**Who needs it**
- Contractors and road, rail and water authorities that clear steep banks. A driver can't ride there safely, and hand crews are slow.
- A small machine builder will make it in its own workshop.

**Product**
- A radio-controlled tracked flail mower in the 50 hp class, with a 1.4 m cut.

**Work**
- Cuts grass, bramble and scrub, and branches up to 100 mm at a creep.
- Works on banks up to 55 degrees in any direction, with the operator up to 100 m away.
- Cutting height adjustable from 75 to 115 mm.
- The head lifts clear of a 250 mm obstacle.
- The same lift carries other front tools up to 350 kg.
- Travels at 8 km/h or more between plots.

**Size and mass**
- Ready to work: at most 1,750 kg and 0.3 bar on the ground.
- With its head: at most 3.3 m long, 1.9 m wide and 1.3 m high in travel.
- Without its head, it passes a 1.55 m opening.

**Environment**
- Full power at 35 °C in dust and flying chaff. Nobody can climb down to clean it.
- Stones, stumps and wire are normal.

**Safety and recovery**
- A stop button on the machine, one on the transmitter, or a lost signal each stops travel, cutter drive and engine.
- Stones must not fly out: it has to pass the thrown-object test for flail mowers.
- A stalled machine can be winched out backwards: its tail takes a pull equal to the machine's own weight.

**Volume and cost**
- 60 machines a year.
- A mid-priced professional machine. Cost matters, but a breakdown on a bank costs the owner more. Wear parts and service parts should be easy to buy.

**Design reasoning**

**What a 55 degree bank demands**

At the 1,750 kg limit the machine weighs 17.2 kN. Straight up the bank it needs 17.2 x sin 55 = 14.1 kN of pull. Across the bank, its centre of gravity may be no higher than half the width over the tracks divided by tan 55. A pressure of 0.3 bar needs 17.2 kN / 30 kPa = 0.57 m2 of contact. Oil and fuel must still reach their outlets, and the rollers carry side thrust all day.

**Tracks that spread**

Four tyres with patches of about 250 x 200 give 0.2 m2, a third of what is needed. Two rubber tracks 250 wide with 1,250 on the ground give 0.625 m2.

Fixed tracks that fill the whole 1,550 mm opening need a centre of gravity under 775 / 1.43 = 542 mm, and leave no gap to drive through. Fixed at 1,670 they allow 585 mm, but don't pass. So each track slides 165 mm on two 80 x 6 box beams in 110 x 6 sleeves, on greased acetal pads.

With the whole machine on one spread track, each beam carries 8.6 kN at 322 mm from its mouth pads: 2.8 kN m on about 37,000 mm3, or 75 MPa in S355. A 50 bore ram moves each side. At 140 bar it pulls 20.6 kN, against an estimated 13.5 kN to drag a track in.

**Oil instead of shafts**

Mechanical drive to tracks that move sideways would need telescopic shafts and steering clutches. Hoses only need slack. A 36.5 kW diesel lies lengthwise with a tandem travel pump, a tool pump and a gear pump in line ahead of it, which keeps the body low and narrow.

Each track has a bought piston motor with a 25:1 planetary gearbox and a spring brake. Its rated 1,200 N m on a 160 mm cord radius gives 7.5 kN, so the pair gives 15.0 kN against 14.1. Peak torque of 1,800 N m gives 22.4 kN. In the motor's second speed, at 165 rpm and 1.008 m a turn, it travels at 10 km/h.

**When a stone enters the track**

The idler sits on a coil spring caged at 37 mm x 410 N/mm = 15.2 kN, just above two strands at rated pull. At the end of its 25 mm recoil it pushes 25.4 kN. With 11.2 kN of peak drive, the sprocket sees 36.6 kN, 74 mm from the middle of the drive plate. Where the plate leaves the frame it is 181 high and 20 thick: 36,600 x 74 x 6 / (181 x 20²) = 224 MPa of bending plus 10 of tension. S355 yields at 345 in that thickness.

Track rollers and idlers run on paired tapered roller bearings for the side thrust, behind lip seals and steel shields.

**A rotor that survives stones**

Fixed teeth pass every blow to the rotor. Swinging hammers fold back. Twenty-eight hammers with 60 mm blades stand 49.5 apart, so their paths overlap and cut 1,397 mm. Seven sets of two opposite pairs are spread evenly round the rotor for balance. At 2,500 rpm and 194 mm radius the edges run at 51 m/s.

A motor on the rotor's own axis would take the blows on its shaft and stand outboard of the cut. I put it behind the rotor, inside the end plate, with three V-belts at 1:1. Its 80 N m is 21 kW, which leaves the engine power for travel. The motor slides 30 in to fit the belts and 20 out to tension them.

As drawn, the hammers are investment-cast 42CrMo4 with only the blade hardened: 1,680 a year of a shape that is awkward to mill.

**Lifting 350 kg**

Two 50/30 rams pull the lift frame up. At 140 bar each gives 17.6 kN on at least 0.214 m, 7.5 kN m together. A 350 kg tool centred 0.92 m ahead of the pivot needs 3.2 kN m. A third ram sets the pitch, with 3.0 kN m against 1.3. Pins are greased and kept from turning. For mowing, a float valve lets the head ride on its roller.

**Breathing in chaff**

Engine and oil shed about 38 kW, an estimate. With air warmed by 25 K that takes 38 / (1.16 x 1.005 x 25) = 1.3 m3/s. The rear cover is the main inlet: 3,341 holes of 8 mm give 0.168 m2, so air enters at 7.7 m/s at most. A reversing fan blows the screen clean. A baffle keeps most of the hot air from going round again.

**Tanks on a slope**

Both tanks draw from the middle of the floor. At 55 degrees that point stays covered until about a fifth is left.

**Sixty a year: laser, brake and welder**

This volume doesn't pay for press tools. Frames, hoods, tanks and head are laser-cut plate, folded where possible, welded and powder-coated. Drive plates, slide beams, lift arms and the head's end plates are S355; the tub, the track frames' walls and the tanks are S235; the 2 mm hoods are DC01. Shafts, rollers and pins are turned. Lift eyes are bored in line after welding, and the rotor's journals are ground after straightening. Engine, pumps, motors, rams, tracks, bearings and radio are bought.

**Hoses, wires and the stop**

Each track motor gets two pressure hoses, two pilots and a case drain, with slack for the slide. The drains end in the travel pump's case, away from the return line's pressure. The rotor's hoses bow behind the bulkhead and pay out as the head drops.

The 12 V supply splits into a logic rail and a drive rail. Two stop relays in series cut the drive rail. Pumps then centre, brakes close and the fuel solenoid drops out.

**Building and servicing it**

Track units are built complete, slid into the chassis and pinned to their rams. Then come tanks and valves, engine with pumps, cooler, electrics, hoop and exhaust, lift, head and covers. The engine cover tilts on gas springs. Hand holes above the belly pan reach the valves, and a small hatch reaches each track's grease valve. Hammer bolts draw out toward the rotor's middle.

**Check against the brief**

- Power and cut: met, 36.5 kW and 1,397 mm, nominally 1.4 m.
- Branches of 100 mm: to be tested.
- 55 degree bank: pull met, 15.0 kN rated against 12.2 at the built mass with fluids; the rest is for rolling drag. Grip missed on handbook figures: it takes tan 55 = 1.43 of the load square to the bank, and tracks get about 0.9 on firm earth. Steel spikes or a winch line must make up the rest. Tipping isn't shown: the centre of gravity must be worked out for facing across, up and down the bank, also with the head lifted. Then grip, tipping and the engine's oil supply are to be tested, with the tracks spread.
- Radio at 100 m: the receiver is rated for 150 m; to be tested with the transmitter.
- Cutting height: met, four steps from 64 to 130 mm.
- Obstacle: met, 327 mm under the roller at its lowest setting.
- 350 kg tools: met on ram torque.
- Speed: met, 10 km/h.
- Mass: met, 1,460 kg plus about 60 of fluids. Ground pressure 0.24 bar, met.
- Length 2.94 m, width 1.72 m over belt guard and lashing eye, height 1.17 m: met.
- Opening: met, 1.37 m over the lashing eyes.
- Full power at 35 °C in chaff: to be tested.
- Stones, stumps and wire: the hammers fold back, and the rotor's tube laps 17 mm over its bearing housings to keep wire out; to be tested.
- Stops: met by the circuit for the machine's button and a lost signal. The transmitter is still to be chosen, with a stop button that works the receiver's stop outputs. The rotor has no brake and runs down by itself. A brake valve at its motor must stop it before anyone can reach the head; the time and the belts' grip are to be tested.
- Thrown objects: flaps, apron and skids close the head; to be tested.
- Recovery: about 30 MPa in the tow eye; the welds behind it are to be proof-pulled. With the engine dead the track brakes stay closed, so the tracks drag. Tracks that grip a 55 degree bank then resist with at least 14.1 kN more: 2 x 14.1 = 28.2 against 17.2, missed. A hand pump at the tail must release the brakes and open a bypass valve across each travel loop once the winch holds the machine.
- Wear and service parts: met for tracks, bearings, seals, belts and filters, which are bought. Missed for hammers, sprockets, idlers, rollers, flaps, skids and slide pads, which are made to our drawings. The hammers must become a catalogue type that keeps the 194 mm radius and at least the 60 mm blade, with lugs and balance worked out anew, and the rest be stocked as spares.
- Volume: the processes suit 60 a year, but the hours per machine are still to be worked out. Cost: not costed; parts and hours must be priced before release.

Some weak spots stay open. The recoil spring reaches about 780 MPa at its stop, counting the coil's curvature, and may take a set, so its maker must preset it. The rear end of the weld between the track frame's top and inner wall is a sharp notch that may yield locally at full recoil; it must be ground smooth and its fatigue life worked out. A spread beam has only 181 mm between the middles of its pads, so the slide may bind when dirty; its drag must be worked out for dirty pads against the ram's pull. A track stuck part-way in makes the machine easier to tip, so a switch on each slide must bar it from banks until both are out. The baffle's seal has little squeeze and will leak some air until it is cut larger. Some hot air can also pass under the cooler's cradle and up through the 26 mm gap between cradle and bumper, which a rubber strip must close.

**A rotor that coasts and tracks that lock**

None of these changes is in the model that follows. The brake valve, hand pump, bypass valves, slide switches, catalogue hammers, stock of spares, spikes or winch line, and the work on tipping, spring, weld, slide and seals all hold up its release.

design.py (build123d, millimetres) builds the pieces and their assembly, and ends with product, the parts list, where each made piece names the folder of its shop programs. Its other words: bodies: what moves as one, the first standing still; joins: how the copies of a body hold; joints: a tree, each at 0 in the pose drawn; stops: copies that meet at the end of a range; loops: pins that close a linkage; couples: gears, screws, belts and cables; rolls: how it runs on the floor; springs: their two ends; cables: drawn only; order: each copy with the way it comes from, and how far; show: about six seconds of the product at work; along: threaded on before the wire is fixed; yearly: how many are made in a year; spec: the ratings, loads, sizes and flows of such a product; drives: what moves each axis; tools: tool points with their payload. Part 1 of 6:

FILE: design.py
"""Radio-controlled tracked flail mower: a 50 hp diesel-hydrostatic carrier on spreading rubber tracks, with a 1.4 m mulching head.
X runs forward from the rear cover, Y to the left, Z up from the ground. Pairs of numbers are (x, z) in side view; a third one rounds that corner."""
import math
from collections import defaultdict, namedtuple
from contextlib import contextmanager

from build123d import *


X, Y, Z = Vector(1, 0, 0), Vector(0, 1, 0), Vector(0, 0, 1)
RIGHT, LEFT = SIDES = (-1, 1)
HAND = {RIGHT: "right", LEFT: "left"}


def polar(centre, radius, angle):
    return centre[0] + radius * math.cos(math.radians(angle)), centre[1] + radius * math.sin(math.radians(angle))


def ring(radius, count, first=0, centre=(0, 0)):
    return [polar(centre, radius, first + k * 360 / count) for k in range(count)]


def heading(a, b):
    return math.degrees(math.atan2(b[1] - a[1], b[0] - a[0]))


def at_y(point, y):
    return Vector(point[0], y, point[1])


# ---------------------------------------------------------------- standard parts and fits
PITCH = {3: 0.5, 4: 0.7, 5: 0.8, 6: 1, 8: 1.25, 10: 1.5, 12: 1.75, 16: 2}
CLEAR = {3: 3.4, 4: 4.5, 5: 5.5, 6: 6.6, 8: 9, 10: 11, 12: 13.5, 16: 17}
HEXAGON = {6: (10, 4), 8: (13, 5.3), 10: (16, 6.4), 12: (18, 7.5), 16: (24, 10)}  # ISO 4017: across flats, head
BUTTON = {3: (5.7, 1.65, 2), 4: (7.6, 2.2, 2.5), 5: (9.5, 2.75, 3), 6: (10.5, 3.3, 4), 8: (14, 4.4, 5), 10: (17.5, 5.5, 6)}  # ISO 7380: head, height, key
SOCKET = {8: (13, 6), 10: (16, 8), 12: (18, 10)}  # ISO 4762: head, key
LOCKNUT = {8: (6.8, 9.2), 10: (8.4, 11.4), 12: (10.8, 14.4), 16: (14.8, 19.6)}  # ISO 7040: hexagon, whole height
CIRCLIP = {8: (7.6, 0.8, 1.5), 12: (11.5, 1, 2.1), 20: (19, 1.2, 2.6), 25: (23.9, 1.2, 3), 30: (28.6, 1.5, 3.5)}  # DIN 471: groove, thickness, width; drawn without the plier lugs
BEND_R = {1.5: 1.5, 2: 2, 3: 3, 4: 4, 5: 5, 6: 8, 8: 10, 10: 12}  # inside radius for each sheet
PIN_PLAY, EYE_PLAY, PRESS = 0.1, 0.2, 0.01  # off the pin; on a cut eye; on a bearing seat
PIN_STOP, PIN_FLAT, GREASE_WAY = (24, 10, 8), 2, (5, 4)  # the block that keeps a pin from turning; its head's flat, beyond the shank; the ways along and across it
WELD_PLAY = 0.4  # on an opening that takes a welded tube or boss
LEAD_IN = 1
LUG_T = 10
Bearing = namedtuple("Bearing", "bore outside width shoulder")
WHEEL_BEARING = Bearing(25, 52, 15, 37.4)  # tapered roller bearing 30205, with its cone's width: 33 kN static; a pair, back to back, takes the side thrust on a bank
CUP_W, CUP_PROUD, CUP_BORE, CUP_ANGLE, CAGE_ROOM = 13, 1.25, 41.1, 14, (45, 2)  # its cup, how far that stands beyond the cone, its track, and the relief behind it
SHIM_T = 0.3  # behind a roller's cones; chosen from 0.1 to 0.5 for 0.05 to 0.15 of end play
CUP_PRESS, COLLAR_PRESS = 0.06, 0.05  # on a cup, which turns with its wheel; on the idler's collars
GROUND_BEARING = Bearing(25, 52, 15, 34.7)  # cylindrical roller bearing NJ 205: 27 kN static; a pair, back to back, floats on its own end play
WHEEL_SEAL, SHIELD_D = (35, 52, 7), 50  # and the shield that turns 1 mm inside the bore, in front of it
ROTOR_BEARING = Bearing(40, 80, 28, 54)  # sealed spherical roller bearing BS2-2208-2RS
Ram = namedtuple("Ram", "bore rod tube pin eye closed stroke ports")
SPREAD_RAM = Ram(50, 25, 60, 20, 32, 378, 165, Y)
LIFT_RAM = Ram(50, 30, 60, 25, 30, 355, 150, Z)  # each ram's stroke ends just past its axis' range
LINK_RAM = LIFT_RAM._replace(closed=362, stroke=100)
DOOR_RAM = Ram(40, 25, 50, 20, 25, 292, 75, Z)

# ---------------------------------------------------------------- track units; y from the middle of the track
TRACK_Y, SPREAD = 710, 165
TRACK_W, TRACK_PITCH, TRACK_LINKS = 250, 72, 48  # rubber track 250 x 72 x 48
CARCASS, CORD = 24, 4.4  # its thickness, and the cords above its inner face
LUG_H, LUG_FOOT, LUG_TIP, LUG_SWEEP = 30, 44, 16, 58
HORN_Y, HORN_W, HORN_H, HORN_FOOT, HORN_TIP = 22, 16, 20, 30, 14  # guide horns
DRIVE_HOLE = (44, 24)
TRACK_BED = CARCASS + LUG_H
SPROCKET_TEETH, SPROCKET_R, SPROCKET_TIP_R, SPROCKET_T = 14, 156, 177, 20
TOOTH_FOOT, TOOTH_TIP, TOOTH_ROOT_R = 38, 14, 4
IDLER_R, IDLER_T, IDLER_HUB_D, IDLER_HUB_W = 138, 20, 76, 130
IDLER_HOLES = (86, 6, 50)  # circle's radius, count, diameter
ROLLER_R, UPPER_R, ROLLER_W, ROLLER_WAIST, ROLLER_BORE = 50, 65, 140, 66, 36
SPROCKET, IDLER, UPPER = (520, TRACK_BED + SPROCKET_R), (1770, TRACK_BED + IDLER_R), (1112, 354)
ROLLERS = [(855 + 224 * k, TRACK_BED + ROLLER_R) for k in range(4)]
SEAT_DEPTH, AXLE_D, AXLE_TAP = 28, 32, 28
FRAME_T, FRAME_Y, FRAME_TOP, FRAME_FOOT = 6, 90, 272, 78
FRAME_BACK, FRAME_TOP_BACK, FRAME_FRONT = 650, 705, 1815
FRAME_IN = FRAME_Y - FRAME_T
IDLER_SLOT = (1545, 30)  # where it starts in the frame's top, and its width
GUIDE_BARS, GUIDE_BAR, GUIDE_BOLTS = (970, 1420), (70, 30), 38
GUIDE_Z = FRAME_FOOT + GUIDE_BAR[1] / 2
RAIL_BOLTS = [(1636 + 40 * k, 105) for k in range(3)]
YOKE_T, YOKE_BACK_T, YOKE_BACK, YOKE_FRONT, YOKE_FOOT, YOKE_TOP, YOKE_PLAY = 15, 15, 1605, 1812, 160, 240, 0.5
YOKE_IN = FRAME_IN - YOKE_PLAY - YOKE_T
AXLE_SLOT, AXLE_SLOT_LEAD = WHEEL_BEARING.bore + PIN_PLAY + EYE_PLAY, 3  # in each leg of the yoke, open to the front
SPRING_PIN_D, SPRING_PIN_L, SPRING_PIN_WALL, SPRING_PIN_CHAMFER, SPRING_PIN_SLOT = 8, 50, 1.5, 1.8, 0.96  # ISO 8752, as fitted
SPRING_PIN_X = IDLER[0] + (AXLE_SLOT + SPRING_PIN_D) / 2
RAIL = [(1510, 140, 4), (1570, 140, 8), (1600, 84, 8), (1810, 84, 8), (1810, YOKE_FOOT - YOKE_PLAY, 4), (1510, YOKE_FOOT - YOKE_PLAY, 4)]  # the yoke lies on it when the idler hangs
IDLER_GUIDE, IDLER_GUIDE_T = (1510, FRAME_FRONT), 15  # takes the idler's ground load into the frame's top
TENSION_Z, LET_BACK, TAKE_UP, RECOIL = 204, 40, 25, 25  # from a new track the idler goes back to fit it, and on as it wears
TENSION_WALL, TENSION_WALL_T, ADJUSTER_L, ADJUSTER_D, ADJUSTER_ROD, ADJUSTER_BOLTS = 1173, 15, 118, 64, 40, (44, -30)
SPRING_D, SPRING_WIRE, SPRING_COILS, SPRING_FREE, SPRING_FITTED = 116, 22, 7, 295, 258  # 410 N/mm: caged at 15.2 kN, twice the rated track pull; 25.4 kN at its stop, over twice the peak
SPIGOT_D, SPIGOT_L, SPIGOT_PILOT, SPIGOT_BORE, SPIGOT_FLOOR, TIE_ROD = 70, 55, 50, 36, 15, 16
HATCH, HATCH_SIZE, HATCH_WINDOW, HATCH_T = (1349, 203), (102, 100), (56, 56), 3
HATCH_SCREWS = [(HATCH[0] - 41, HATCH[1] + 36), (HATCH[0] + 41, HATCH[1] - 38)]
STAND_T, STAND_H, STAND_L = 12, 42, 150
STAND_BOLTS = [(UPPER[0] + k * 47, 294) for k in SIDES]
EYE = [(0, 135), (12, 135), (50, 235, 20), (50, 290, 24), (0, 290, 24), (0, 262)]  # lashing eye: (out, z)
EYE_HOLE, EYE_X = (25, 260), 1600
ANCHOR, ANCHOR_TUBE, ANCHOR_WALL, ANCHOR_OUT, ANCHOR_IN, ANCHOR_PIN = (1133, 218), 50, 4, 102, 150, 122
BEAM_X, BEAM_Z, BEAM, BEAM_WALL, BEAM_L = (770, 1420), 202, 80, 6, 433
BEAM_PAD, BEAM_PAD_T = (130, 122, 262), 12  # spreads a beam's moment over the inner wall: width, foot, top
SLEEVE, SLEEVE_WALL, SLEEVE_L = 110, 6, 856
WEAR_PAD_D, WEAR_PAD_PLAY, WEAR_PAD_IN, PAD_SPIGOT, PAD_PEG_HOLE = 56, 0.2, 32, (20, 5), CLEAR[10]  # four greased pads at a sleeve's mouth and four at a beam's end, so far in
WEAR_PAD_T = (SLEEVE - BEAM) / 2 - SLEEVE_WALL - WEAR_PAD_PLAY  # faced to suit each pair of tubes
MOUTH, MOUTH_T, MOUTH_SCREWS, WIPER_T, SLIDE_NIPPLE_Y = 140, 12, 60, 3, 340  # the collar round a sleeve's mouth, and its wiper
DRIVE_PLATE_T, DRIVE_PILOT, DRIVE_BOLTS, DRIVE_END = 20, 150, 85, 222
DRUM_D, DRUM_BOLTS, DRUM_OUT = 160, 94, 56
GUARD, GUARD_R, GUARD_T, GUARD_START, GUARD_WRAP = (470, 236), 134, 4, 130, 280

# ---------------------------------------------------------------- chassis
TUB_T, TUB_Y, TUB_TOP, TUB_BACK, BULKHEAD_X = 6, 300, 404, 330, 1470
FLOOR = BEAM_Z + SLEEVE / 2
TUB_IN, FLOOR_TOP, DECK = TUB_Y - TUB_T, FLOOR + TUB_T, TUB_TOP + TUB_T
TAIL = (20, 378)  # where the rising rear floor ends
BUMPER_T, BUMPER_Y = 5, 430
BUMPER = [(66, 456), (-5, 456), (-25, 386), (14, 356)]
BUMPER_CAP = [(-7, 456, 10), (-28, 385, 10), (10, 354, 20), (46, 354, 20), (76, 376, 20), (76, 456, 10)]
BUMPER_HOLES = (212, 416, 22)  # y, z, diameter
TOW_EYE, TOW_T = (-32, 318), 15
CRADLE_T, CRADLE_Y, CRADLE_BACK, CRADLE_FRONT = 6, 416, 92, 260
SIDE_Y, SHELF_IN, SHELF_BACK, SHELF_SKIRT, BULKHEAD_FLANGE, BULKHEAD_SIDE_TOP = 399, 95, 995, 355, 1345, 776
SHELF_TIE = 30  # each shelf's rear end reaches to the middle, under the pumps, where the two are butt-welded: the lift pushes them together
BULKHEAD_HOLES = [(-232, 345, 72), (0, 350, 56), (53, 404, 40), (-53, 404, 40), (90, 884, 24), (312, 799, 34)]  # y, z, diameter of the hose ways
FLOOR_HOLES = [(560, 215, 72), (1078, 200, 40)]  # x, y to each side, diameter
GROMMET_WALL = 2
PAN, PAN_T, PAN_DEPTH, PAN_Y, PAN_FLANGE = (1035, 1316), 4, 88, 280, 42  # belly pan
HAND_HOLE, HAND_HOLE_SIZE = (1238, 160), (130, 150)  # over the pan, to the valves' coils and hoses
SUMP_PLUG_X, SUMP_HATCH, SUMP_COVER, SUMP_SCREW = 600, 110, 160, 68
PAN_SCREWS = [(x, k * 245) for x in (PAN[0] - 26, PAN[1] + 26) for k in SIDES]
SPREAD_FORK = SPREAD_RAM.eye + 0.8
SPREAD_BASE = TRACK_Y - SPREAD - ANCHOR_PIN - SPREAD_RAM.closed
HOOP_TUBE, HOOP_WALL, HOOP_Y, HOOP_R, HOOP_LEAN, HOOP_FOOT, HOOP_H = 50, 4, 340, 150, 9, (880, 300), 843
SOCKET_TUBE, SOCKET_L, HOOP_BOLTS = 60, 135, (30, 80)
CRUSH_D, HOOP_SHIM = 17, (SOCKET_TUBE - 2 * HOOP_WALL - HOOP_TUBE) // 2
CROSSBAR, CROSSBAR_WALL, CROSSBAR_AT = 40, 3, 538

# ---------------------------------------------------------------- covers; sizes to the inside of the sheet
HOOD_T, HOOD_R = 2, 8
COVER_BACK, COVER_Y, COVER_FOOT, COVER_BELT, COVER_TOP, COVER_END, COVER_HEM = 10, 423, BUMPER[0][1], 1021, 1073, 266, 866
COVER_LEG = [(82, COVER_FOOT), (154, COVER_HEM, 60)]
RIDGE_BACK, COVER_RIDGE_Y, COVER_RIDGE_END = 52, 360, 275
HOOD_Y, RIDGE_Y, HOOD_START, HOOD_END, HOOD_SLOPE = 308, 240, 402, 960, 7
RIDGE_START = COVER_RIDGE_END + (COVER_RIDGE_Y - RIDGE_Y) * (HOOD_START - COVER_END) / (COVER_Y - HOOD_Y)
SCREEN_HOLE, SCREEN_PITCH, SCREEN_COUNT = 8, (12, 10.4), (66, 51)  # the cooler's air inlet, Rv 8-12 to DIN 24041
FRONT_START, SHOULDER_START, SHOULDER_Y, SHOULDER_DROP, VALLEY_Z, VALLEY_SLOPE, SKIRT_Z = 990, 1118, 410, 73, 856, 1.2, 751
NOSE_X, NOSE_Y, NOSE_CORNER = 1750, 170, 1712
FRONT_SCREWS, FRONT_TABS = [(1170, 888), (1209, 888)], (1498, 150)
PANEL_T = 3
MESH_SLOT, MESH_PITCH = (22, 10), (32, 14.5)
SCREEN_FOLD, SCREEN_EDGE, SCREEN_TOP = 432, (262, 410), 858
SCREEN_SIDE = [(SCREEN_FOLD, 358), (SCREEN_FOLD + 8, 358), (SCREEN_FOLD + 8, 286), (826, 286), (842, 400), (838, 460, 10), (560, 464, 90), (498, 610, 120), (498, SCREEN_TOP, 6), (SCREEN_FOLD, SCREEN_TOP)]
SCREEN_SCREWS = [(680, 312), (800, 312), (760, 380)]
PANEL_BACK, PANEL_SEAM, PANEL_FOOT, PANEL_TOP = 1093, 1384, 365, 772
MESH_PANEL = [(PANEL_BACK, PANEL_FOOT), (PANEL_SEAM - 1, PANEL_FOOT), (PANEL_SEAM - 1, PANEL_TOP), (1150, PANEL_TOP), (1110, 682, 80), (1110, 540), (PANEL_BACK, 520)]
MESH_SCREWS = [(1140, 380), (1340, 380), (1363, 760)]
NOSE_PANEL = [(PANEL_SEAM, PANEL_FOOT), (1500, PANEL_FOOT), (1508, 460, 40), (1645, 612, 40), (1658, 668, 40), (1706, 742), (1706, 765), (PANEL_SEAM, 765)]
NOSE_SCREWS = [(1410, 718), (1410, 380)]
HINGE, HINGE_Y, HINGE_T, HINGE_GAP, STRUT_Y = (948, 984), 200, 6, 0.5, 222
STRUT_FOOT, STRUT_HEAD, STRUT_L, STRUT_STROKE, STRUT_EYE = (918, 872), (630, 1008), 404, 150, 10  # gas spring 10/22
LATCH, LATCH_L, LATCH_W, LATCH_AXIS, KEEPER_Z = (236, 908), 78, 38, 13, 842
BEACON_X, AERIAL_X, LAMP, LAMP_Y = 178, 338, (1800, 958), 180
LAMP_FOOT, LAMP_SHELF_T = (1778, 908), 4
STOP_BUTTON, ISOLATOR = (220, 730), (1520, 590)  # in the cradle's left cheek, behind the track, and in the left nose panel

# ---------------------------------------------------------------- power pack
CRANK_Z, FAN_Z, ALTERNATOR = 480, 715, (190, 655)  # the alternator's y and z
ENGINE_BACK, ENGINE_FRONT, BELL_FACE, BELL_D = 425, 900, 1000, 356  # SAE 5 flywheel housing
BELL_BOLTS, BELL_PILOT, FLYWHEEL_PILOT = 333.4 / 2, 314.3, 215.9  # and the recess of an SAE 6 1/2 flywheel
ADAPTER_T, ADAPTER_SPIGOT, ADAPTER_VENTS = 12, 8, ring(125, 4, 45)
SAE_B, SAE_A, PILOT_PLAY = (101.6, 146), (82.55, 106.4), 0.05  # pump pads: pilot, bolts
FAN_BELT_X, FAN_PULLEYS = 392, (65, 55, 35)  # pitch radii at crankshaft, fan and alternator
MOUNT_X, MOUNT_Y, BEARER_T, BEARER_TOP, BEARER_IN, BEARER_L = (470, 950), 245, 8, 345, 185, 90
ENGINE_MOUNT, COOLER_MOUNT = (75, 50, 12, 37), (50, 30, 10, 20)  # diameter, height, thread, stud
FOOT_T = 12
PUMP_L = (240, 140, 60)  # travel tandem, tool pump, gear pump
COOLER_X, COOLER_Y, COOLER_TOP, COOLER_FEET, COOLER_STAYS = (100, 220), 350, 1000, (160, 335), (135, 885)
SHROUD_T, SHROUD_X, SHROUD_Z, FAN_D = 1.5, 298, (470, 960), 400
SHROUD_LEAD, FAN_GUARD_R, GUARD_WIRE, GUARD_PITCH = (-280, 900), 212, 3, 10
GUARD_GAP = 10  # between the fan guard and the shroud: the engine leans back on its mounts on a bank
SHROUD_SCREWS = [(200, 520), (200, 910)]
BAFFLE_T, BAFFLE_GAP, BAFFLE_LAP, BAFFLE_SEAL_T, CHEEK_TOP = 1.5, 10, 18, 3, 920
BAFFLE_SCREWS, BAFFLE_HOLE = [(k * (COOLER_Y - 9), z) for k in SIDES for z in (530, 930)], 7  # ISO 273 coarse
SILENCER_Y, SILENCER_Z, SILENCER_X, SILENCER_D, INLET_X = -447, 763, (628, 985), 118, 700
SHIELD_X, SHIELD_R, SHIELD_T, SHIELD_WRAP, SHIELD_HOLE, SHIELD_PITCH = (615, 1030), 75, 1.5, 280, 11, (26, 12)  # the holes' pitch along, and in degrees round
SHIELD_SCREWS = (650, 965)
PIPE_D, PIPE_WALL, PIPE_R, PIPE_LEGS, PIPE_BEND, PIPE_DIP = 40, 2, 60, (62, 62), 65, 32
TANK_T, TANK_BASE_T, TANK_Y, TANK_TOP, TANK_FRONT = 3, 5, (126, 390), 780, 1462
FUEL_L, OIL_L, FILLER, FILLER_TOP, FILLER_D, FILLER_HOLE = 350, 434, (1250, 170), 946, 60, 120  # 32 and 40 litres; the caps' ribs lie flush with the hood, with room for fingers round them
Port = namedtuple("Port", "thread pitch outside pilot length")
SMALL_PORT, SUCTION_PORT, PORT_PILOT_L = Port(20.955, 1.814, 32, 28, 16), Port(33.249, 2.309, 48, 42, 20), 3  # G 1/2 and G 1 weld sockets
ELBOW_TURN, SUCTION_R = -25, 140  # the oil tank's elbow points so far inboard, which leaves room for its hose's loop
DRAIN_Y, RETURN, SENDER, SENDER_L = 345, (1140, 745), (1200, 280), 340
TANK_SCREWS = [(1160, 110), (1420, 110)]
RETURN_FILTER, FILTER_BORE, FILTER_FLANGE_T, GASKET_T = (1110, 225), 67, 8, 2
VALVES, VALVE_SCREWS, PRESSURE_FILTER = (1175, 1355), [(x, k * 38) for x in (1214, 1286) for k in SIDES], (1250, 60, 70)  # the bowl hangs through the floor: x, diameter, length
TRAY_T, TRAY_Z, TRAY_Y, TRAY_BACK, TRAY_LIP = 6, 610, 122, 1190, 36
BATTERY = (278, 175, 190)  # size L3
BATTERY_X = BULKHEAD_X - BATTERY[0] / 2
STRAP_W, STRAP_T, STRAP_Y, STRAP_PAD = 40, 2, BATTERY[1] / 2 + 0.5, 6
STRAP_H = BATTERY[2] + 0.75 * STRAP_PAD  # it squeezes its rubber pad by a quarter
TRAY_SCREWS = [(k * 60, z) for k in SIDES for z in (540, 578)]
CONTROLLER, RECEIVER, RELAY_BOX = (-205, 845), (-20, 878), (200, 845)  # y and z on the bulkhead
MAIN_FUSE, FUSE_SCREWS = (250, 660), 68  # in front of the bulkhead
START_RELAYS, START_SCREWS = (620, 368), 58  # inside the tub's left wall, near the starter
BOARD, BOARD_HOLES, BOARD_T, BOX, BOX_POST = (110, 76), (100, 66), 1.6, (144, 96, 44), 9
BOARD_TERMINALS = {"supply": (45.5, -14), "ground": (47.5, 13), "return": (34, 13), "logic": (20.5, 13), "drive": (34, 29.5), "watch": (-47, 6.5), "stop": (8, -30), "receiver": (-18, -30)}
BOARD_FUSES, FUSE_PEG = {"logic": (27.6, -0.75), "drive": (27.6, -12.75)}, 2.4  # the holders' locating pegs
AIR_CLEANER, AIR_CLEANER_D = (1085, 868), 150

# ---------------------------------------------------------------- lift
LIFT_PIVOT, TOOL_PIVOT, LIFT_BASE, LIFT_EYE = (1540, 310), (2090, 305), (1530, 751), (1783, 342)
LINK_BASE, LINK_EYE = (1700, 388), (2098, 500)
ARM_Y, ARM_R, FORK = 130, 42, LIFT_RAM.eye + 2
CROSS_TUBE, CROSS_TUBE_AT, CROSS_TUBE_WALL = 70, (1700, 308), 5
BOSS_D, BOSS_L, BUSH, BUSH_PRESS = 60, 68, (30, 34, 30), 0.06  # wrapped bush to ISO 3547, made so much over its 34 H7 seat
TOOL_X, TOOL_T, TOOL_Y, TOOL_Z = 2140, 12, 180, (275, 505)
TOOL_BOLTS = [(k * 62, z) for k in SIDES for z in (320, 450)]
LIFT_RANGE, PITCH_RANGE, DOOR_RANGE = (-6, 30), (-15, 15), (0, 45)

# ---------------------------------------------------------------- flail head
HEAD_Y, END_T, SHELL_T = 735, 10, 5
ROTOR, DOOR_HINGE, GROUND_ROLLER = (2460, 280), (2570, 530), (2205, 70)
SHELL = [(2121, 192), (2139, 256), (2210, 281), (2328, 467), (2435, 519), (2552, 490)]
END_FRONT = [(2434, 528, 12), (2500, 508, 30), (2560, 572, 22), (2598, 534, 22), (2702, 331, 14), (2636, 239, 40), (2609, 161, 70), (2509, 120, 80), (2113, 186, 8), (2132, 263, 10)]
END_BACK = [(2205, 288, 30), (2246, 358, 40), (2323, 474, 20)]
END_MOTOR = [(2060, 380, 70), (2066, 546, 100), (2260, 546, 60)]  # the left plate carries the motor
TORQUE_TUBE, TORQUE_WALL, TORQUE_AT = 70, 5, 59  # ties the end plates, under the shell's step; its middle lies so far along that facet
JOURNAL_SLOT = ROTOR_BEARING.bore + 4
RING_D, RING_WALL, RING_L, RIB_L, RIB_ANGLES = 168, 6, 45, 140, (68, 100, 194)
HOUSING_D, HOUSING_T, HOUSING_NOSE, HOUSING_L, HOUSING_BOLTS, CAP_T = 146, 12, 100, 50, 61, 8
SEAL, FLOAT = (50, 72, 8), 2  # the right bearing floats so far each way; a ring fixes the left one
SEAT_Y = HEAD_Y + END_T - HOUSING_L + SEAL[2] + 2
BEARING_Y = SEAT_Y + FLOAT
ROTOR_D, ROTOR_WALL, ROTOR_Y, PLUG_Y, PLUG_T, JOURNAL_STOCK = 133, 8, 712, 692, 50, 0.4
HAMMERS, HAMMER_PITCH, HAMMER_R, HAMMER_L, HAMMER_EYE, HAMMER_W, BLADE_W = 28, 49.5, 100, 95, 44, 40, 60
HAMMER_ROWS, FIRST_HAMMER, HAMMER_BORE, HAMMER_LUG_T = (0, 180, 90, 270), 150, 24.5, 8
HAMMER_BUSH = (24, 16.5, HAMMER_W + 1)  # outside, bore, length
PULLEY_Y, PULLEY_W, PULLEY_R, GROOVE_PITCH, KEY, KEY_DEPTH, WASHER_T = 776, 63, 70, 19, (12, 8, 50), 5, 5  # three SPB grooves, key to DIN 6885
BELT_L, BELT_ANGLE = 1060, 151  # pitch length, and the way from the rotor to the motor
BELT_SPAN = BELT_L / 2 - math.pi * PULLEY_R
MOTOR = polar(ROTOR, BELT_SPAN, BELT_ANGLE)
BELT_SLACK, BELT_TAKE_UP = 30, 20  # the motor slides in to fit the belts, and out as they wear
SLIDE_T, SLIDE_NOSE, SLIDE_TAIL, SLIDE_HALF, SLIDE_BORE = 15, 78, 102, 87, 88
GUARD_SPAN = BELT_SPAN + BELT_TAKE_UP + 5
BELT_GUARD_R, BELT_GUARD_H, BELT_GUARD_T, GUARD_POST = 96, 116, 2, (16, 3)
DOOR_T, DOOR_Y, DOOR_EAR_T = 5, 733, 12
DOOR_BACK, DOOR_TOP, DOOR_SLANT, DOOR_L = 2556, (2634, 473), -59, 160
DOOR_KNEE = polar(DOOR_TOP, DOOR_L, DOOR_SLANT)
DOOR = [(DOOR_BACK, DOOR_TOP[1]), DOOR_TOP, DOOR_KNEE]
APRON, APRON_Y = [(DOOR_KNEE[0], 262), (2765, 234), (2765, 186)], 720  # between the skids; it holds the flaps so far out that they can't swing into the hammers
ROOF_LIP, ROOF_LIP_Y = 50, 719  # runs on under the door's hinge, and shuts the roof at every opening
DOOR_LEVER, DOOR_BASE = (2647, 620), (2292, 529)
FLAP_T, FLAP_FOOT, FLAPS, FLAP_W, FLAP_PITCH, FLAP_SCREW_Z, FLAP_SCREWS, STRIP = 6, 90, 10, 140, 144, 204, 80, (30, 3)
REAR_FLAP_L, REAR_FLAP_SCREWS = 140, [k * 220 for k in range(-3, 4)]
SKID_T, SOLE_W, SOLE_T = 10, 60, 8
SKID = [(2380, 54), (2434, 30), (2770, 30), (2838, 70, 20), (2868, 150, 50), (2820, 242, 60), (2700, 266, 20), (2600, 250, 20), (2560, 175, 30), (2380, 175, 6)]
SKID_BOLTS = [(2420, 157), (2520, 152), (2608, 225)]
SKID_RIB = [(2660, 196), (2818, 168)]
SKID_NOSE_BOLT = (2665, 162)  # under the rib
GROUND_D, GROUND_WALL, GROUND_Y, GROUND_HUB_L = 139.7, 5, 712, 40
BRACKET_BOLTS, BRACKET_STEP, BRACKET_FOOT = [(2278, 190), (2356, 190)], 22, 40  # four heights; the bracket also guards the hammers' path behind the skid
MOUNT_T, CHEEK_Y = 20, 165
COUPLER = (2185, 405)
CHEEK_WAY, CHEEK_BORE = (COUPLER[0] + 24, COUPLER[1]), 54  # the rotor's hoses cross both cheeks, the left one in a grommet


# ================================================================ shapes that many pieces share
def ridge(x):
    """Height of the sloping top that both hoods share."""
    return COVER_TOP - (x - RIDGE_START) * math.tan(math.radians(HOOD_SLOPE))


def crease(x):
    """Height of the fold between the hoods' chamfer and their side."""
    return COVER_BELT - (x - HOOD_START) * math.tan(math.radians(HOOD_SLOPE))


def valley(x):
    """Height of the fold between the front hood's side and its shoulder."""
    return VALLEY_Z - (x - SHOULDER_START) * math.tan(math.radians(VALLEY_SLOPE))


def nose(y):
    """How far forward the front hood reaches at y."""
    return NOSE_X - (NOSE_X - NOSE_CORNER) * max(abs(y) - NOSE_Y, 0) / (SHOULDER_Y - NOSE_Y)


def on_hoop(length, forward=0):
    """A point so far up the hoop's leaning leg."""
    return polar(polar(HOOP_FOOT, length, 90 - HOOP_LEAN), forward, -HOOP_LEAN)


def facing(point, way, x_dir=None):
    """A place whose z points along way."""
    return Location(Plane(origin=point, x_dir=x_dir, z_dir=way))


def upright(y, point=(0, 0), turn=0):
    """Stands a piece that is drawn in side view at y."""
    return Location((point[0], y, point[1]), (90, 0, 0)) * Rot(0, 0, turn)


def across(x, y=0, z=0):
    """Stands a piece that is drawn in (y, z) at x, with its own z forward."""
    return facing((x, y, z), X, Y)


def rounded(corners):
    """The closed line through (point, radius) corners."""
    edges, ends = [], []
    for k, (point, radius) in enumerate(corners):
        back, on = (corners[k - 1][0] - point).normalized(), (corners[(k + 1) % len(corners)][0] - point).normalized()
        half = math.acos(back.dot(on)) / 2
        reach = radius / math.tan(half) if radius else 0
        ends.append((point + back * reach, point + (back + on).normalized() * (radius / math.sin(half) - radius) if radius else None, point + on * reach))
    for k, (start, middle, end) in enumerate(ends):
        if (start - ends[k - 1][2]).length > 1e-6:
            edges.append(Edge.make_line(ends[k - 1][2], start))
        if middle is not None:
            edges.append(Edge.make_three_point_arc(start, middle, end))
    return Wire(edges)


def outline(points):
    """A face for a sketch, through (u, v) or (u, v, radius) corners."""
    return Face(rounded([(Vector(*p[:2]), p[2] if len(p) > 2 else 0) for p in points]))


def belt_line(wheels, grow=0):
    """The arcs and straights round (u, v, radius) wheels, taken anticlockwise."""
    wheels = [(u, v, r + grow) for u, v, r in wheels]
    leaves = [heading(a, b) - math.degrees(math.acos((a[2] - b[2]) / math.dist(a[:2], b[:2]))) for a, b in zip(wheels, wheels[1:] + wheels[:1])]
    edges = []
    for k, wheel in enumerate(wheels):
        ahead, start = wheels[(k + 1) % len(wheels)], leaves[k - 1]
        wrap = (leaves[k] - start) % 360
        edges.append(Edge.make_three_point_arc(*(polar(wheel, wheel[2], start + wrap * part) for part in (0, 0.5, 1))))
        edges.append(Edge.make_line(polar(wheel, wheel[2], leaves[k]), polar(ahead, ahead[2], leaves[k])))
    return edges


def wrapped(wheels, grow=0):
    return Face(Wire(belt_line(wheels, grow)))


def holes(points, diameter):
    """Cuts round holes out of the open sketch."""
    with Locations(*[p[:2] for p in points]):
        Circle(diameter / 2, mode=Mode.SUBTRACT)


def block(x, y, z, radius=0, mode=Mode.ADD):
    """Adds a box between the given bounds to the open part."""
    box = Solid.make_box(*(abs(b - a) for a, b in (x, y, z)), Plane((min(x), min(y), min(z))))
    add(box.fillet(radius, box.edges()) if radius else box, mode=mode)


def rod(start, way, length, diameter, mode=Mode.ADD):
    """Adds a cylinder to the open part."""
    with Locations(facing(start, way)):
        Cylinder(diameter / 2, length, align=(Align.CENTER, Align.CENTER, Align.MIN), mode=mode)


def drill(points, way, diameter, depth):
    """Sinks holes into the open part, from the points along way."""
    with Locations(*[facing(p, way) for p in points]):
        Cylinder(diameter / 2, depth, align=(Align.CENTER, Align.CENTER, Align.MIN), mode=Mode.SUBTRACT)


def tap(groups):
    """Sinks the threads (points, way, size, depth) of a bought unit."""
    for group in groups:
        drill(*group)


def threads(groups, male=False):
    return [{"male": male, "d": size, "pitch": PITCH[size], "from": list(Vector(p)), "to": list(Vector(p) + way * depth)} for points, way, size, depth in groups for p in points]


def turned(profile):
    """Revolves (diameter, z) corners about z in the open part."""
    revolve(Plane.XZ * outline([(d / 2, z) for d, z in profile]), Axis.Z)


def box_section(side, wall):
    """Cold-formed square tube."""
    with BuildSketch() as section:
        RectangleRounded(side, side, 2 * wall)
        RectangleRounded(side - 2 * wall, side - 2 * wall, wall, mode=Mode.SUBTRACT)
    return section.sketch


def side_view(points, y):
    """Side-view corners as the corners of an upright facet at y."""
    return [(p[0], y, p[1], *p[2:]) for p in points]


def strip(profile, y0, y1):
    """The facets of a section that runs from y0 to y1."""
    return [[(a[0], y0, a[1]), (b[0], y0, b[1]), (b[0], y1, b[1]), (a[0], y1, a[1])] for a, b in zip(profile, profile[1:])]


def folded(facets, thickness, out, pierced=(), radius=None):
    """Folded sheet. Each facet is a list of (x, y, z) or (x, y, z, radius) corners, and is bent off an earlier one with which it shares two.
    The metal lies to the side out of the first facet, in which pierced are the holes' outlines."""
    radius = radius or BEND_R[thickness]
    corners = [[(Vector(*p[:3]), p[3] if len(p) > 3 else 0) for p in facet] for facet in facets]
    sides = lambda k: [(a[0], b[0]) for a, b in zip(corners[k], corners[k][1:] + corners[k][:1])]
    normal = lambda k: sum((a.cross(b) for a, b in sides(k)), Vector()).normalized()
    shared = lambda k: [(j, m, n) for j in range(k) for m, (a, b) in enumerate(sides(j)) for n, (c, d) in enumerate(sides(k)) if (a - d).length + (b - c).length < 1e-4]
    if normal(0).dot(out) < 0:
        corners[0].reverse()
    bends, setback = [], defaultdict(float)
    for k in range(1, len(facets)):
        if not shared(k):
            corners[k].reverse()
        j, m, n = shared(k)[0]
        along = (sides(j)[m][1] - sides(j)[m][0]).normalized()
        angle = math.atan2(normal(j).cross(normal(k)).dot(along), normal(j).dot(normal(k)))
        setback[j, m] = setback[k, n] = (radius if angle > 0 else radius + thickness) * math.tan(abs(angle) / 2)
        bends.append((j, m, k, n, along, angle))
    solids, flats = [], []
    for k in range(len(facets)):
        ways, flat = [(b - a).normalized() for a, b in sides(k)], []
        for m, (point, corner) in enumerate(corners[k]):
            sine = ways[m - 1].cross(ways[m]).dot(normal(k))
            flat.append((point + (ways[m] * setback[k, (m - 1) % len(ways)] - ways[m - 1] * setback[k, m]) / sine, corner))
        flats.append([point for point, _ in flat])
        solids.append(Solid.extrude(Face(rounded(flat), pierced if k == 0 else ()), normal(k) * thickness))
    for j, m, k, n, along, angle in bends:
        a, b, c, d = flats[j][m], flats[j][(m + 1) % len(flats[j])], flats[k][n], flats[k][(n + 1) % len(flats[k])]
        a, b = a + along * max((d - a).dot(along), 0), b + along * min((c - b).dot(along), 0)
        section = Face(Wire.make_polygon([a, b, b + normal(j) * thickness, a + normal(j) * thickness]))
        centre = a + normal(j) * (-radius if angle > 0 else radius + thickness)
        solids.append(Solid.revolve(section, abs(math.degrees(angle)), Axis(centre, along if angle > 0 else -along)))
    return solids[0].fuse(*solids[1:], tol=1e-4) if bends else solids[0]


def staggered(first, pitch, count):
    """Rows of places, every second one shifted by half a pitch and one shorter."""
    return [(first[0] + (i + row % 2 / 2) * pitch[0], first[1] + row * pitch[1]) for row in range(count[1]) for i in range(count[0] - row % 2)]


def flat_plate(points, thickness, *hole_groups):
    """A flat piece about its middle plane, with groups of (places, diameter) holes."""
    with BuildPart() as plate:
        with BuildSketch():
            add(points if isinstance(points, Face) else outline(points))
            for places, diameter in hole_groups:
                holes(places, diameter)
        extrude(amount=thickness / 2, both=True)
    return plate.part


def box_tube(side, wall, length):
    with BuildPart() as tube:
        extrude(box_section(side, wall), amount=length)
    return tube.part


def round_tube(diameter, wall, length):
    with BuildPart() as tube:
        with BuildSketch():
            Circle(diameter / 2)
            Circle(diameter / 2 - wall, mode=Mode.SUBTRACT)
        extrude(amount=length)
    return tube.part


def bushing(outside, bore, length, edge=0.5):
    with BuildPart() as sleeve:
        turned([(bore, 0), (outside, 0), (outside, length), (bore, length)])
        chamfer(sleeve.edges().filter_by(GeomType.CIRCLE), edge)
    return sleeve.part


def rolled(radius, thickness, wrap, length):
    """A rolled shell of the given outside radius, open toward +x."""
    with BuildPart() as shell:
        with BuildSketch(Plane.XZ.rotated((0, 0, 180 - wrap / 2))):
            with Locations((radius - thickness / 2, length / 2)):
                Rectangle(thickness, length)
        revolve(axis=Axis.Z, revolution_arc=wrap)
    return shell.part


# ================================================================ standard parts
def shank(size, length):
    turned([(0, 0), (size, 0), (size, 0.6 - length), (size - 1.2, -length), (0, -length)])


def hexagon(flats, height, start=0):
    """A hexagon with chamfered corners, in the open part."""
    with BuildPart() as head:
        with BuildSketch(Plane.XY.offset(start)):
            RegularPolygon(flats / 2, 6, major_radius=False)
        extrude(amount=height)
        revolve(Plane.XZ * outline([(0, start), (0.6 * flats, start), (0.6 * flats, start + height - 0.06 * flats), (flats / 2 - 0.1, start + height), (0, start + height)]), Axis.Z, mode=Mode.INTERSECT)
    add(head.part)


def key_socket(flats, top, depth):
    extrude(Plane.XY.offset(top) * outline(ring(flats / math.sqrt(3), 6)), amount=-depth, dir=Z, mode=Mode.SUBTRACT)


def make_bolt(size, length):
    with BuildPart() as bolt:
        hexagon(*HEXAGON[size])
        shank(size, length)
    return bolt.part


def make_button_screw(size, length):
    head, height, key = BUTTON[size]
    with BuildPart() as screw:
        turned([(0, 0), (head, 0), (head, 0.15 * height), (0.9 * head, 0.4 * height), (0.7 * head, 0.75 * height), (1.2 * key, height), (0, height)])
        shank(size, length)
        key_socket(key, height, 0.6 * height)
    return screw.part


def make_cap_screw(size, length):
    head, key = SOCKET[size]
    with BuildPart() as screw:
        turned([(0, 0), (head, 0), (head, 0.9 * size), (head - 0.2 * size, size), (0, size)])
        shank(size, length)
        key_socket(key, size, 0.55 * size)
    return screw.part


def make_locknut(size):
    flats, (height, whole) = HEXAGON[size][0], LOCKNUT[size]
    with BuildPart() as nut:
        hexagon(flats, height)
        turned([(0, height), (0.94 * flats, height), (0.8 * flats, whole), (0, whole)])
        drill([(0, 0, 0)], Z, size, whole)
    return nut.part


def make_circlip(shaft):
    groove, thickness, width = CIRCLIP[shaft]
    with BuildPart() as clip:
        with BuildSketch():
            Circle(groove / 2 + width)
            Circle(groove / 2, mode=Mode.SUBTRACT)
            with Locations((0, -shaft / 2)):
                Rectangle(shaft / 6, shaft, mode=Mode.SUBTRACT)
        extrude(amount=thickness)
    return clip.part


def make_spring_pin():
    with BuildPart() as pin:
        with Locations((0, 0, -SPRING_PIN_L / 2)):
            Cylinder(SPRING_PIN_D / 2, SPRING_PIN_L)
            chamfer(pin.edges().filter_by(GeomType.CIRCLE), SPRING_PIN_CHAMFER, 0.5 * SPRING_PIN_WALL)
            Cylinder(SPRING_PIN_D / 2 - SPRING_PIN_WALL, SPRING_PIN_L, mode=Mode.SUBTRACT)
        with Locations((0, -SPRING_PIN_D / 2, -SPRING_PIN_L / 2)):
            Box(SPRING_PIN_SLOT, SPRING_PIN_D, SPRING_PIN_L, mode=Mode.SUBTRACT)
    return pin.part


def raceway(bearing, play=0):
    """The corners of the inner ring's track, from z = 0 up."""
    return [(bearing.shoulder - depth + play, bearing.width * part) for depth, part in ((0, 0.25), (3, 0.35), (3, 0.65), (0, 0.75))]


def make_inner_ring(bearing):
    bore, shoulder, width = bearing.bore, bearing.shoulder, bearing.width
    with BuildPart() as race:
        turned([(bore, 0.6), (bore + 1.2, 0), (shoulder, 0), *raceway(bearing), (shoulder, width), (bore + 1.2, width), (bore, width - 0.6)])
    return race.part


def make_outer_ring(bearing):
    outside, lip, width = bearing.outside, bearing.shoulder + 0.1, bearing.width
    with BuildPart() as race:  # with its rolling elements and seals
        turned([(lip, 0.3), (outside - 7, 0.3), (outside - 7, 0), (outside - 1.2, 0), (outside, 0.6), (outside, width - 0.6), (outside - 1.2, width), (outside - 7, width),
                (outside - 7, width - 0.3), (lip, width - 0.3), *reversed(raceway(bearing, 0.1))])
    return race.part


def cup_track(z, play=0):
    """A corner on the cup's track; z runs outward from the cone's small face."""
    return CUP_BORE + 2 * (z + CUP_PROUD) * math.tan(math.radians(CUP_ANGLE)) - play, z


def make_bearing_cone():
    bore, shoulder, width = WHEEL_BEARING.bore, WHEEL_BEARING.shoulder, WHEEL_BEARING.width
    with BuildPart() as cone:  # with its rollers and cage
        turned([(bore, 0.6), (bore + 1.2, 0), (AXLE_D, 0), (AXLE_D, 1), cup_track(1, 0.03), cup_track(CUP_W - CUP_PROUD - 0.5, 0.03), (shoulder, CUP_W), (shoulder, width), (bore + 1.2, width), (bore, width - 0.6)])
    return cone.part


def make_bearing_cup():
    outside, back, front = WHEEL_BEARING.outside, -CUP_PROUD, CUP_W - CUP_PROUD
    with BuildPart() as cup:
        turned([cup_track(back), (outside - 1.2, back), (outside, back + 0.6), (outside, front - 0.6), (outside - 1.2, front), cup_track(front)])
    return cup.part


def make_shim():
    return round_tube(AXLE_D, (AXLE_D - WHEEL_BEARING.bore - 0.1) / 2, SHIM_T)


def clip_seat(size, grip):
    """Where a pin's circlip lies, from under its head."""
    return grip + 0.5


def pin_head(size):
    return size + 2 * round(size / 5), round(size / 4)


def make_pin(size, grip):
    """A headed pivot pin; its shank points to -z and ends in a groove to DIN 471."""
    (groove, thickness, _), d, seat = CIRCLIP[size], size - PIN_PLAY, -clip_seat(size, grip)
    (head, height), end, edge = pin_head(size), seat - thickness - 0.1 - round(size / 8 + 1.5), min(LEAD_IN, size / 16)
    with BuildPart() as pin:
        turned([(0, height), (head - 2 * edge, height), (head, height - edge), (head, 0), (d, 0), (d, seat), (groove, seat), (groove, seat - thickness - 0.1),
                (d, seat - thickness - 0.1), (d, end + edge), (d - 2 * edge, end), (0, end)])
    return pin.part


def greased_pin(size, grip):
    """A pin of the lift: its head has a flat toward +x and takes a nipple, which feeds the middle of the shank."""
    head, height = pin_head(size)
    with BuildPart() as pin:
        add(make_pin(size, grip))
        block((size / 2 + PIN_FLAT, head), (-head, head), (0, height), mode=Mode.SUBTRACT)
        drill([Z * height], -Z, 6, 8)
        drill([Z * height], -Z, GREASE_WAY[0], height + grip / 2 + GREASE_WAY[1])
        drill([(size / 2, 0, -grip / 2)], -X, GREASE_WAY[1], size / 2)
    return pin.part


def make_pin_stop():
    long, wide, high = PIN_STOP
    return flat_plate([(0, -long / 2), (wide, -long / 2), (wide, long / 2), (0, long / 2)], high)

PINS = {"Pivot pin": (BUSH[0], BOSS_L + 2 + 2 * LUG_T), "Tower pin": (LIFT_RAM.pin, BOSS_L + 2 + 2 * LUG_T), "Ram pin": (LIFT_RAM.pin, FORK + 2 * LUG_T),
        "Spread base pin": (SPREAD_RAM.pin, SPREAD_FORK + 2 * LUG_T),
        "Spread eye pin": (SPREAD_RAM.pin, ANCHOR_TUBE), "Door pin": (DOOR_RAM.pin, DOOR_RAM.eye + 2 + 2 * LUG_T),
        "Saddle pin": (DOOR_RAM.pin, DOOR_RAM.eye + 4 + 4 * LUG_T), "Hinge pin": (12, 2 * HINGE_T + HINGE_GAP)}  # diameter, grip


def make_pivot_pin():
    return greased_pin(*PINS["Pivot pin"])


def make_tower_pin():
    return greased_pin(*PINS["Tower pin"])


def make_ram_pin():
    return greased_pin(*PINS["Ram pin"])


def make_spread_base_pin():
    return make_pin(*PINS["Spread base pin"])


def make_spread_eye_pin():
    return make_pin(*PINS["Spread eye pin"])


def make_door_pin():
    return make_pin(*PINS["Door pin"])


def make_saddle_pin():
    return make_pin(*PINS["Saddle pin"])


def make_hinge_pin():
    return make_pin(*PINS["Hinge pin"])


def ram_eye(ram, x, way):
    rod((x, -ram.eye / 2, 0), Y, ram.eye, 2 * ram.pin)
    block((x, x + way * (ram.pin + 13)), (-min(ram.eye, ram.rod) / 2, min(ram.eye, ram.rod) / 2), (-0.6 * ram.pin, 0.6 * ram.pin))
    drill([(x, -ram.eye / 2, 0)], Y, ram.pin + EYE_PLAY, ram.eye)


def ram_ports(ram):
    """The mouths of the two G 3/8 ports, in the ram's own frame."""
    return [X * x + ram.ports * (ram.tube / 2 + 10) for x in (ram.pin + 32, ram.pin + 72 + ram.stroke)]


def make_ram_barrel(ram):
    """The rear pin lies along y at the origin, the rod points to +x."""
    back, front = ram.pin + 12, ram.pin + ram.stroke + 98
    with BuildPart() as barrel:
        rod((back, 0, 0), X, front - back, ram.tube)
        chamfer(barrel.edges().filter_by(GeomType.CIRCLE), 2)
        for port in ram_ports(ram):
            rod(port, -ram.ports, 18, 24)
        ram_eye(ram, 0, 1)
        drill([(back + 22, 0, 0)], X, ram.bore, ram.stroke + 40)
        drill([(back + 22, 0, 0)], X, ram.rod + 0.1, ram.closed)
    return barrel.part


def make_ram_rod(ram):
    """Drawn closed, in the barrel's frame."""
    tail = ram.pin + 34
    with BuildPart() as piston:
        rod((tail, 0, 0), X, 40, ram.bore - 0.1)
        rod((tail, 0, 0), X, ram.closed - tail - ram.pin - 3, ram.rod)
        ram_eye(ram, ram.closed, -1)
    return piston.part


def make_rubber_mount(mount):
    """A stud below z = 0 and a tapped hole on top."""
    diameter, height, size, stud = mount
    with BuildPart() as buffer:
        turned([(0, 0), (diameter, 0), (diameter, 3), (diameter - 6, height / 2), (diameter, height - 3), (diameter, height), (0, height)])
        shank(size, stud)
        drill([(0, 0, height)], -Z, size, 1.5 * size)
    return buffer.part


# ================================================================ track units
TRACK_WHEELS = [(*SPROCKET, SPROCKET_R), (*IDLER, IDLER_R), (*UPPER, UPPER_R)]
DRIVE_PLATE_Y = FRAME_IN - DRIVE_PLATE_T  # inboard from the track's middle, where the drive's flange seats
DRIVE_SEAL_Y = DRIVE_PLATE_Y - 25  # the face seal between its flange and its drum
DRIVE_TAPS = [([(u, v, DRIVE_PLATE_Y) for u, v in ring(DRIVE_BOLTS, 8, 22.5)], -Z, 10, 18), ([(u, v, DRIVE_END) for u, v in ring(34, 3)], -Z, 10, 18)]
DRUM_TAPS = [([(u, v, SPROCKET_T / 2) for u, v in ring(DRUM_BOLTS, 8, 22.5)], Z, 10, 18)]
SPRING_BACK = YOKE_BACK - SPRING_FITTED
TIE_NUT = YOKE_BACK - SPIGOT_L + SPIGOT_FLOOR
TIE_END = TIE_NUT + LOCKNUT[TIE_ROD][1] + 4.4 - TENSION_WALL
ADJUSTER_HOLES = [(k * ADJUSTER_BOLTS[0], ADJUSTER_BOLTS[1]) for k in SIDES]
ADJUSTER_TAPS = [([(k * ADJUSTER_BOLTS[1], y, 0) for y, _ in ADJUSTER_HOLES for k in SIDES], Z, 10, 12)]  # for a left or a right unit


def on_track(distance, z=0):
    """A plane on the track's inner face, so far along the cords from under the sprocket: x runs along the track, y out of the loop."""
    line = belt_line(TRACK_WHEELS, CORD)
    distance = (distance / (TRACK_LINKS * TRACK_PITCH) * sum(e.length for e in line) + line[0].length) % sum(e.length for e in line)
    for edge in line:
        if distance <= edge.length:
            along = edge.tangent_at(distance / edge.length)
            return Plane(edge.position_at(distance / edge.length) - along.cross(Z) * CORD + Z * z, x_dir=along, z_dir=-Z)
        distance -= edge.length


def make_rubber_track():
    lug = [(-LUG_FOOT / 2, CARCASS - 6), (LUG_FOOT / 2, CARCASS - 6), (LUG_TIP / 2, TRACK_BED), (-LUG_TIP / 2, TRACK_BED)]
    horn = [(-HORN_FOOT / 2 + 2, 4), (HORN_FOOT / 2 - 2, 4), (HORN_FOOT / 2, 0), (HORN_TIP / 2, -HORN_H), (-HORN_TIP / 2, -HORN_H), (-HORN_FOOT / 2, 0)]
    links = [k * TRACK_PITCH for k in range(TRACK_LINKS)]
    with BuildPart() as track:
        with BuildSketch():
            add(wrapped(TRACK_WHEELS, CARCASS))
            add(wrapped(TRACK_WHEELS), mode=Mode.SUBTRACT)
        extrude(amount=TRACK_W / 2, both=True)
        with Locations(*[on_track(s).location * Pos(0, CARCASS / 2) for s in links]):  # the sprocket's teeth go between the core bars
            Box(DRIVE_HOLE[0], CARCASS + 12, DRIVE_HOLE[1], mode=Mode.SUBTRACT)
        lugs = [Solid.make_loft([(on_track(s + (k + 1) * TRACK_PITCH / 4 - sweep, k * z) * outline(lug)).outer_wire()
                                 for z, sweep in ((TRACK_W / 2 - 0.5, 0), (DRIVE_HOLE[1] / 2 + 1, LUG_SWEEP))], ruled=True) for s in links for k in SIDES]
        horns = [Solid.extrude(on_track(s + TRACK_PITCH / 2, k * HORN_Y - HORN_W / 2) * outline(horn), Z * HORN_W) for s in links for k in SIDES]
        add(lugs + horns)
    return track.part


def frame_wall(top):
    return [(FRAME_BACK, FRAME_FOOT, 10), (FRAME_FRONT, FRAME_FOOT, 30), (FRAME_FRONT, top), (FRAME_TOP_BACK, top), (FRAME_TOP_BACK, FRAME_TOP - 18, 4), (FRAME_BACK, FRAME_TOP - 18)]


def pierce_frame_wall():
    """Cuts what both walls of a track frame share out of the open part."""
    drill([at_y(p, -FRAME_Y) for p in ROLLERS], Y, CLEAR[12], 2 * FRAME_Y)
    drill([at_y(p, -FRAME_Y) for p in [(x + k * GUIDE_BOLTS / 2, GUIDE_Z) for x in GUIDE_BARS for k in SIDES] + RAIL_BOLTS], Y, CLEAR[10], 2 * FRAME_Y)
    window = outline([(*p, 2 * ANCHOR_WALL) for p in ring((ANCHOR_TUBE + WELD_PLAY) / math.sqrt(2), 4, 45, ANCHOR)])
    extrude(Plane.XZ * window, amount=FRAME_Y, both=True, mode=Mode.SUBTRACT)


def track_frame(side):
    """The top and the outer wall."""
    top = strip([(FRAME_TOP_BACK, FRAME_TOP), (FRAME_FRONT, FRAME_TOP)], -side * (FRAME_Y - FRAME_T / 2), side * FRAME_Y)
    with BuildPart() as frame:
        add(folded(top + [side_view(frame_wall(FRAME_TOP), side * FRAME_Y)], FRAME_T, -Z))
        pierce_frame_wall()
        with BuildSketch(Plane.XY.offset(FRAME_TOP)):  # the idler stands through the top
            SlotCenterPoint((FRAME_FRONT, 0), (IDLER_SLOT[0], 0), IDLER_SLOT[1])
        extrude(amount=-FRAME_T, mode=Mode.SUBTRACT)
        with BuildSketch(Plane.XZ):  # the grease gun's way in
            with Locations(HATCH):
                RectangleRounded(*HATCH_WINDOW, 12)
        extrude(amount=FRAME_Y, dir=Y * side, mode=Mode.SUBTRACT)
        drill([at_y(p, side * FRAME_Y) for p in HATCH_SCREWS], -Y * side, 6, FRAME_T)
    return frame.part


def make_inner_wall():
    with BuildPart() as wall:
        with BuildSketch(Plane.XZ):
            add(outline(frame_wall(FRAME_TOP - FRAME_T)))
        extrude(amount=FRAME_T / 2, both=True)
        pierce_frame_wall()
    return wall.part


def make_track_frame_right():
    return track_frame(RIGHT)


def make_track_frame_left():
    return track_frame(LEFT)


def make_drive_plate():
    reach = ROLLERS[0][0] - ROLLER_R - 10 - SPROCKET[0]
    return flat_plate(wrapped([(0, 0, DRIVE_BOLTS + 22), (reach - 15, -85, 15), (reach - 15, 30, 15)]) & outline([(-200, -200), (reach, -200), (reach, 46), (170, 46), (100, 120), (-200, 120)]),
                      DRIVE_PLATE_T, ([(0, 0)], DRIVE_PILOT + 0.4), (ring(DRIVE_BOLTS, 8, 22.5), CLEAR[10]))


def round_slide(half, z):
    """(point, way out) on each of a square tube's four faces."""
    return [(way * half + Z * z, way) for way in (X, Y, -X, -Y)]


def make_slide_beam():
    with BuildPart() as beam:
        extrude(box_section(BEAM, BEAM_WALL), amount=BEAM_L)
        for point, way in round_slide(BEAM / 2, BEAM_L - WEAR_PAD_IN):
            drill([point], -way, PAD_SPIGOT[0], BEAM_WALL)
    return beam.part


def make_end_pad():
    """Its spigot, below z = 0, is pushed into the beam's wall; the sleeve keeps it there."""
    spigot, depth = PAD_SPIGOT[0] + 0.1, PAD_SPIGOT[1]
    with BuildPart() as pad:
        turned([(0, -depth), (spigot - 1, -depth), (spigot, 0.5 - depth), (spigot, 0), (WEAR_PAD_D, 0), (WEAR_PAD_D, WEAR_PAD_T - 2), (WEAR_PAD_D - 4, WEAR_PAD_T), (0, WEAR_PAD_T)])
    return pad.part


def make_mouth_pad():
    """It lies on the sleeve's inside, at z = 0, pegged by the tip of a screw that is tapped through the wall."""
    with BuildPart() as pad:
        turned([(PAD_PEG_HOLE, 0), (WEAR_PAD_D, 0), (WEAR_PAD_D, WEAR_PAD_T - 2), (WEAR_PAD_D - 4, WEAR_PAD_T), (PAD_PEG_HOLE, WEAR_PAD_T)])
    return pad.part


def mouth_plate(opening, radius, thickness, screw):
    with BuildPart() as plate:
        with BuildSketch():
            RectangleRounded(MOUTH, MOUTH, 10)
            RectangleRounded(opening, opening, radius, mode=Mode.SUBTRACT)
            holes(ring(MOUTH_SCREWS * math.sqrt(2), 4, 45), screw)
        extrude(amount=thickness / 2, both=True)
    return plate.part


def make_sleeve_collar():
    return mouth_plate(SLEEVE + EYE_PLAY, 2 * SLEEVE_WALL, MOUTH_T, 6)


def make_wiper():
    return mouth_plate(BEAM, 2 * BEAM_WALL, WIPER_T, CLEAR[6])


def make_wiper_plate():
    return mouth_plate(BEAM + 10, 2 * BEAM_WALL + 5, WIPER_T, CLEAR[6])


def make_beam_pad():
    width, foot, top = BEAM_PAD
    return flat_plate([(-width / 2, foot, 12), (width / 2, foot, 12), (width / 2, top, 4), (-width / 2, top, 4)], BEAM_PAD_T)


def make_ram_anchor():
    with BuildPart() as anchor:
        extrude(box_section(ANCHOR_TUBE, ANCHOR_WALL), amount=ANCHOR_OUT + ANCHOR_IN)
        drill([(-ANCHOR_TUBE / 2, 0, ANCHOR_OUT + ANCHOR_PIN)], X, SPREAD_RAM.pin + EYE_PLAY, ANCHOR_TUBE)
    return anchor.part


def make_tension_wall():
    """The ram anchor backs it."""
    return flat_plate([(-FRAME_IN, -46), (FRAME_IN, -46), (FRAME_IN, 50), (-FRAME_IN, 50)], TENSION_WALL_T, (ADJUSTER_HOLES, CLEAR[10]))


def make_roller_stand():
    return flat_plate([(-STAND_L / 2, 0), (STAND_L / 2, 0), (STAND_L / 2, STAND_H, 12), (-STAND_L / 2, STAND_H, 12)], STAND_T, ([(x - UPPER[0], z - FRAME_TOP) for x, z in STAND_BOLTS], 12))


def make_roller_cheek():
    bolts = [(x - UPPER[0], z - UPPER[1]) for x, z in STAND_BOLTS]
    return flat_plate(wrapped([(bolts[0][0] - 14, bolts[0][1], 20), (bolts[1][0] + 14, bolts[1][1], 20), (0, 0, 34)]), FRAME_T, (bolts + [(0, 0)], CLEAR[12]))


def make_lashing_eye():
    return flat_plate(EYE, LUG_T, ([EYE_HOLE], 26))


def make_grease_hatch():
    with BuildPart() as hatch:
        with BuildSketch():
            RectangleRounded(*HATCH_SIZE, 10)
            holes([(x - HATCH[0], z - HATCH[1]) for x, z in HATCH_SCREWS], CLEAR[6])
        extrude(amount=HATCH_T / 2, both=True)
    return hatch.part


def make_guide_bar():
    with BuildPart() as bar:  # ties the frame's walls together and keeps the horns down between two rollers
        Box(GUIDE_BAR[0], 2 * FRAME_IN, GUIDE_BAR[1])
        for k in SIDES:
            drill([(j * GUIDE_BOLTS / 2, k * FRAME_IN, 0) for j in SIDES], -Y * k, 10, 20)
    return bar.part


def make_idler_rail():
    return flat_plate(RAIL, LUG_T, (RAIL_BOLTS, 10))


def make_idler_guide():
    (back, front), foot, top = IDLER_GUIDE, YOKE_TOP + YOKE_PLAY, FRAME_TOP - FRAME_T
    return flat_plate([(back, foot), (front - 6, foot), (front, foot + 3), (front, top), (back, top)], IDLER_GUIDE_T)


def wheel_bore(width):
    """The corners of a bore with a bearing seat at each end, from +z to -z."""
    seat, half, (relief, depth) = WHEEL_BEARING.outside - CUP_PRESS, width / 2, CAGE_ROOM
    floor = half - SEAT_DEPTH - CUP_PROUD
    end = [(seat + 2 * LEAD_IN, half), (seat, half - LEAD_IN), (seat, floor), (relief, floor), (relief, floor - depth), (ROLLER_BORE, floor - depth)]
    return end + [(d, -z) for d, z in reversed(end)]


def track_roller(radius):
    waist, half = 2 * (radius - HORN_H - 3), ROLLER_W / 2
    end = [(2 * radius - 4, -half), (2 * radius, 2 - half), (2 * radius, -ROLLER_WAIST / 2), (waist, -ROLLER_WAIST / 2)]
    with BuildPart() as roller:  # the track's horns run in its waist
        turned(end + [(d, -z) for d, z in reversed(end)] + wheel_bore(ROLLER_W))
    return roller.part


def make_bottom_roller():
    return track_roller(ROLLER_R)


def make_upper_roller():
    return track_roller(UPPER_R)


def make_roller_axle():
    """The bolts clamp the frame's walls, the collars, the inner rings and the shims against its shoulders."""
    journal, shoulder, half = WHEEL_BEARING.bore + PRESS, ROLLER_W / 2 - SEAT_DEPTH - SHIM_T, FRAME_IN - 0.5
    end = [(AXLE_D, shoulder), (journal, shoulder), (journal, half - LEAD_IN), (journal - 2 * LEAD_IN, half), (0, half)]
    with BuildPart() as bar:
        turned([(d, -z) for d, z in reversed(end)] + end)
        for k in SIDES:
            drill([Z * (k * half)], -Z * k, 12, AXLE_TAP)
    return bar.part
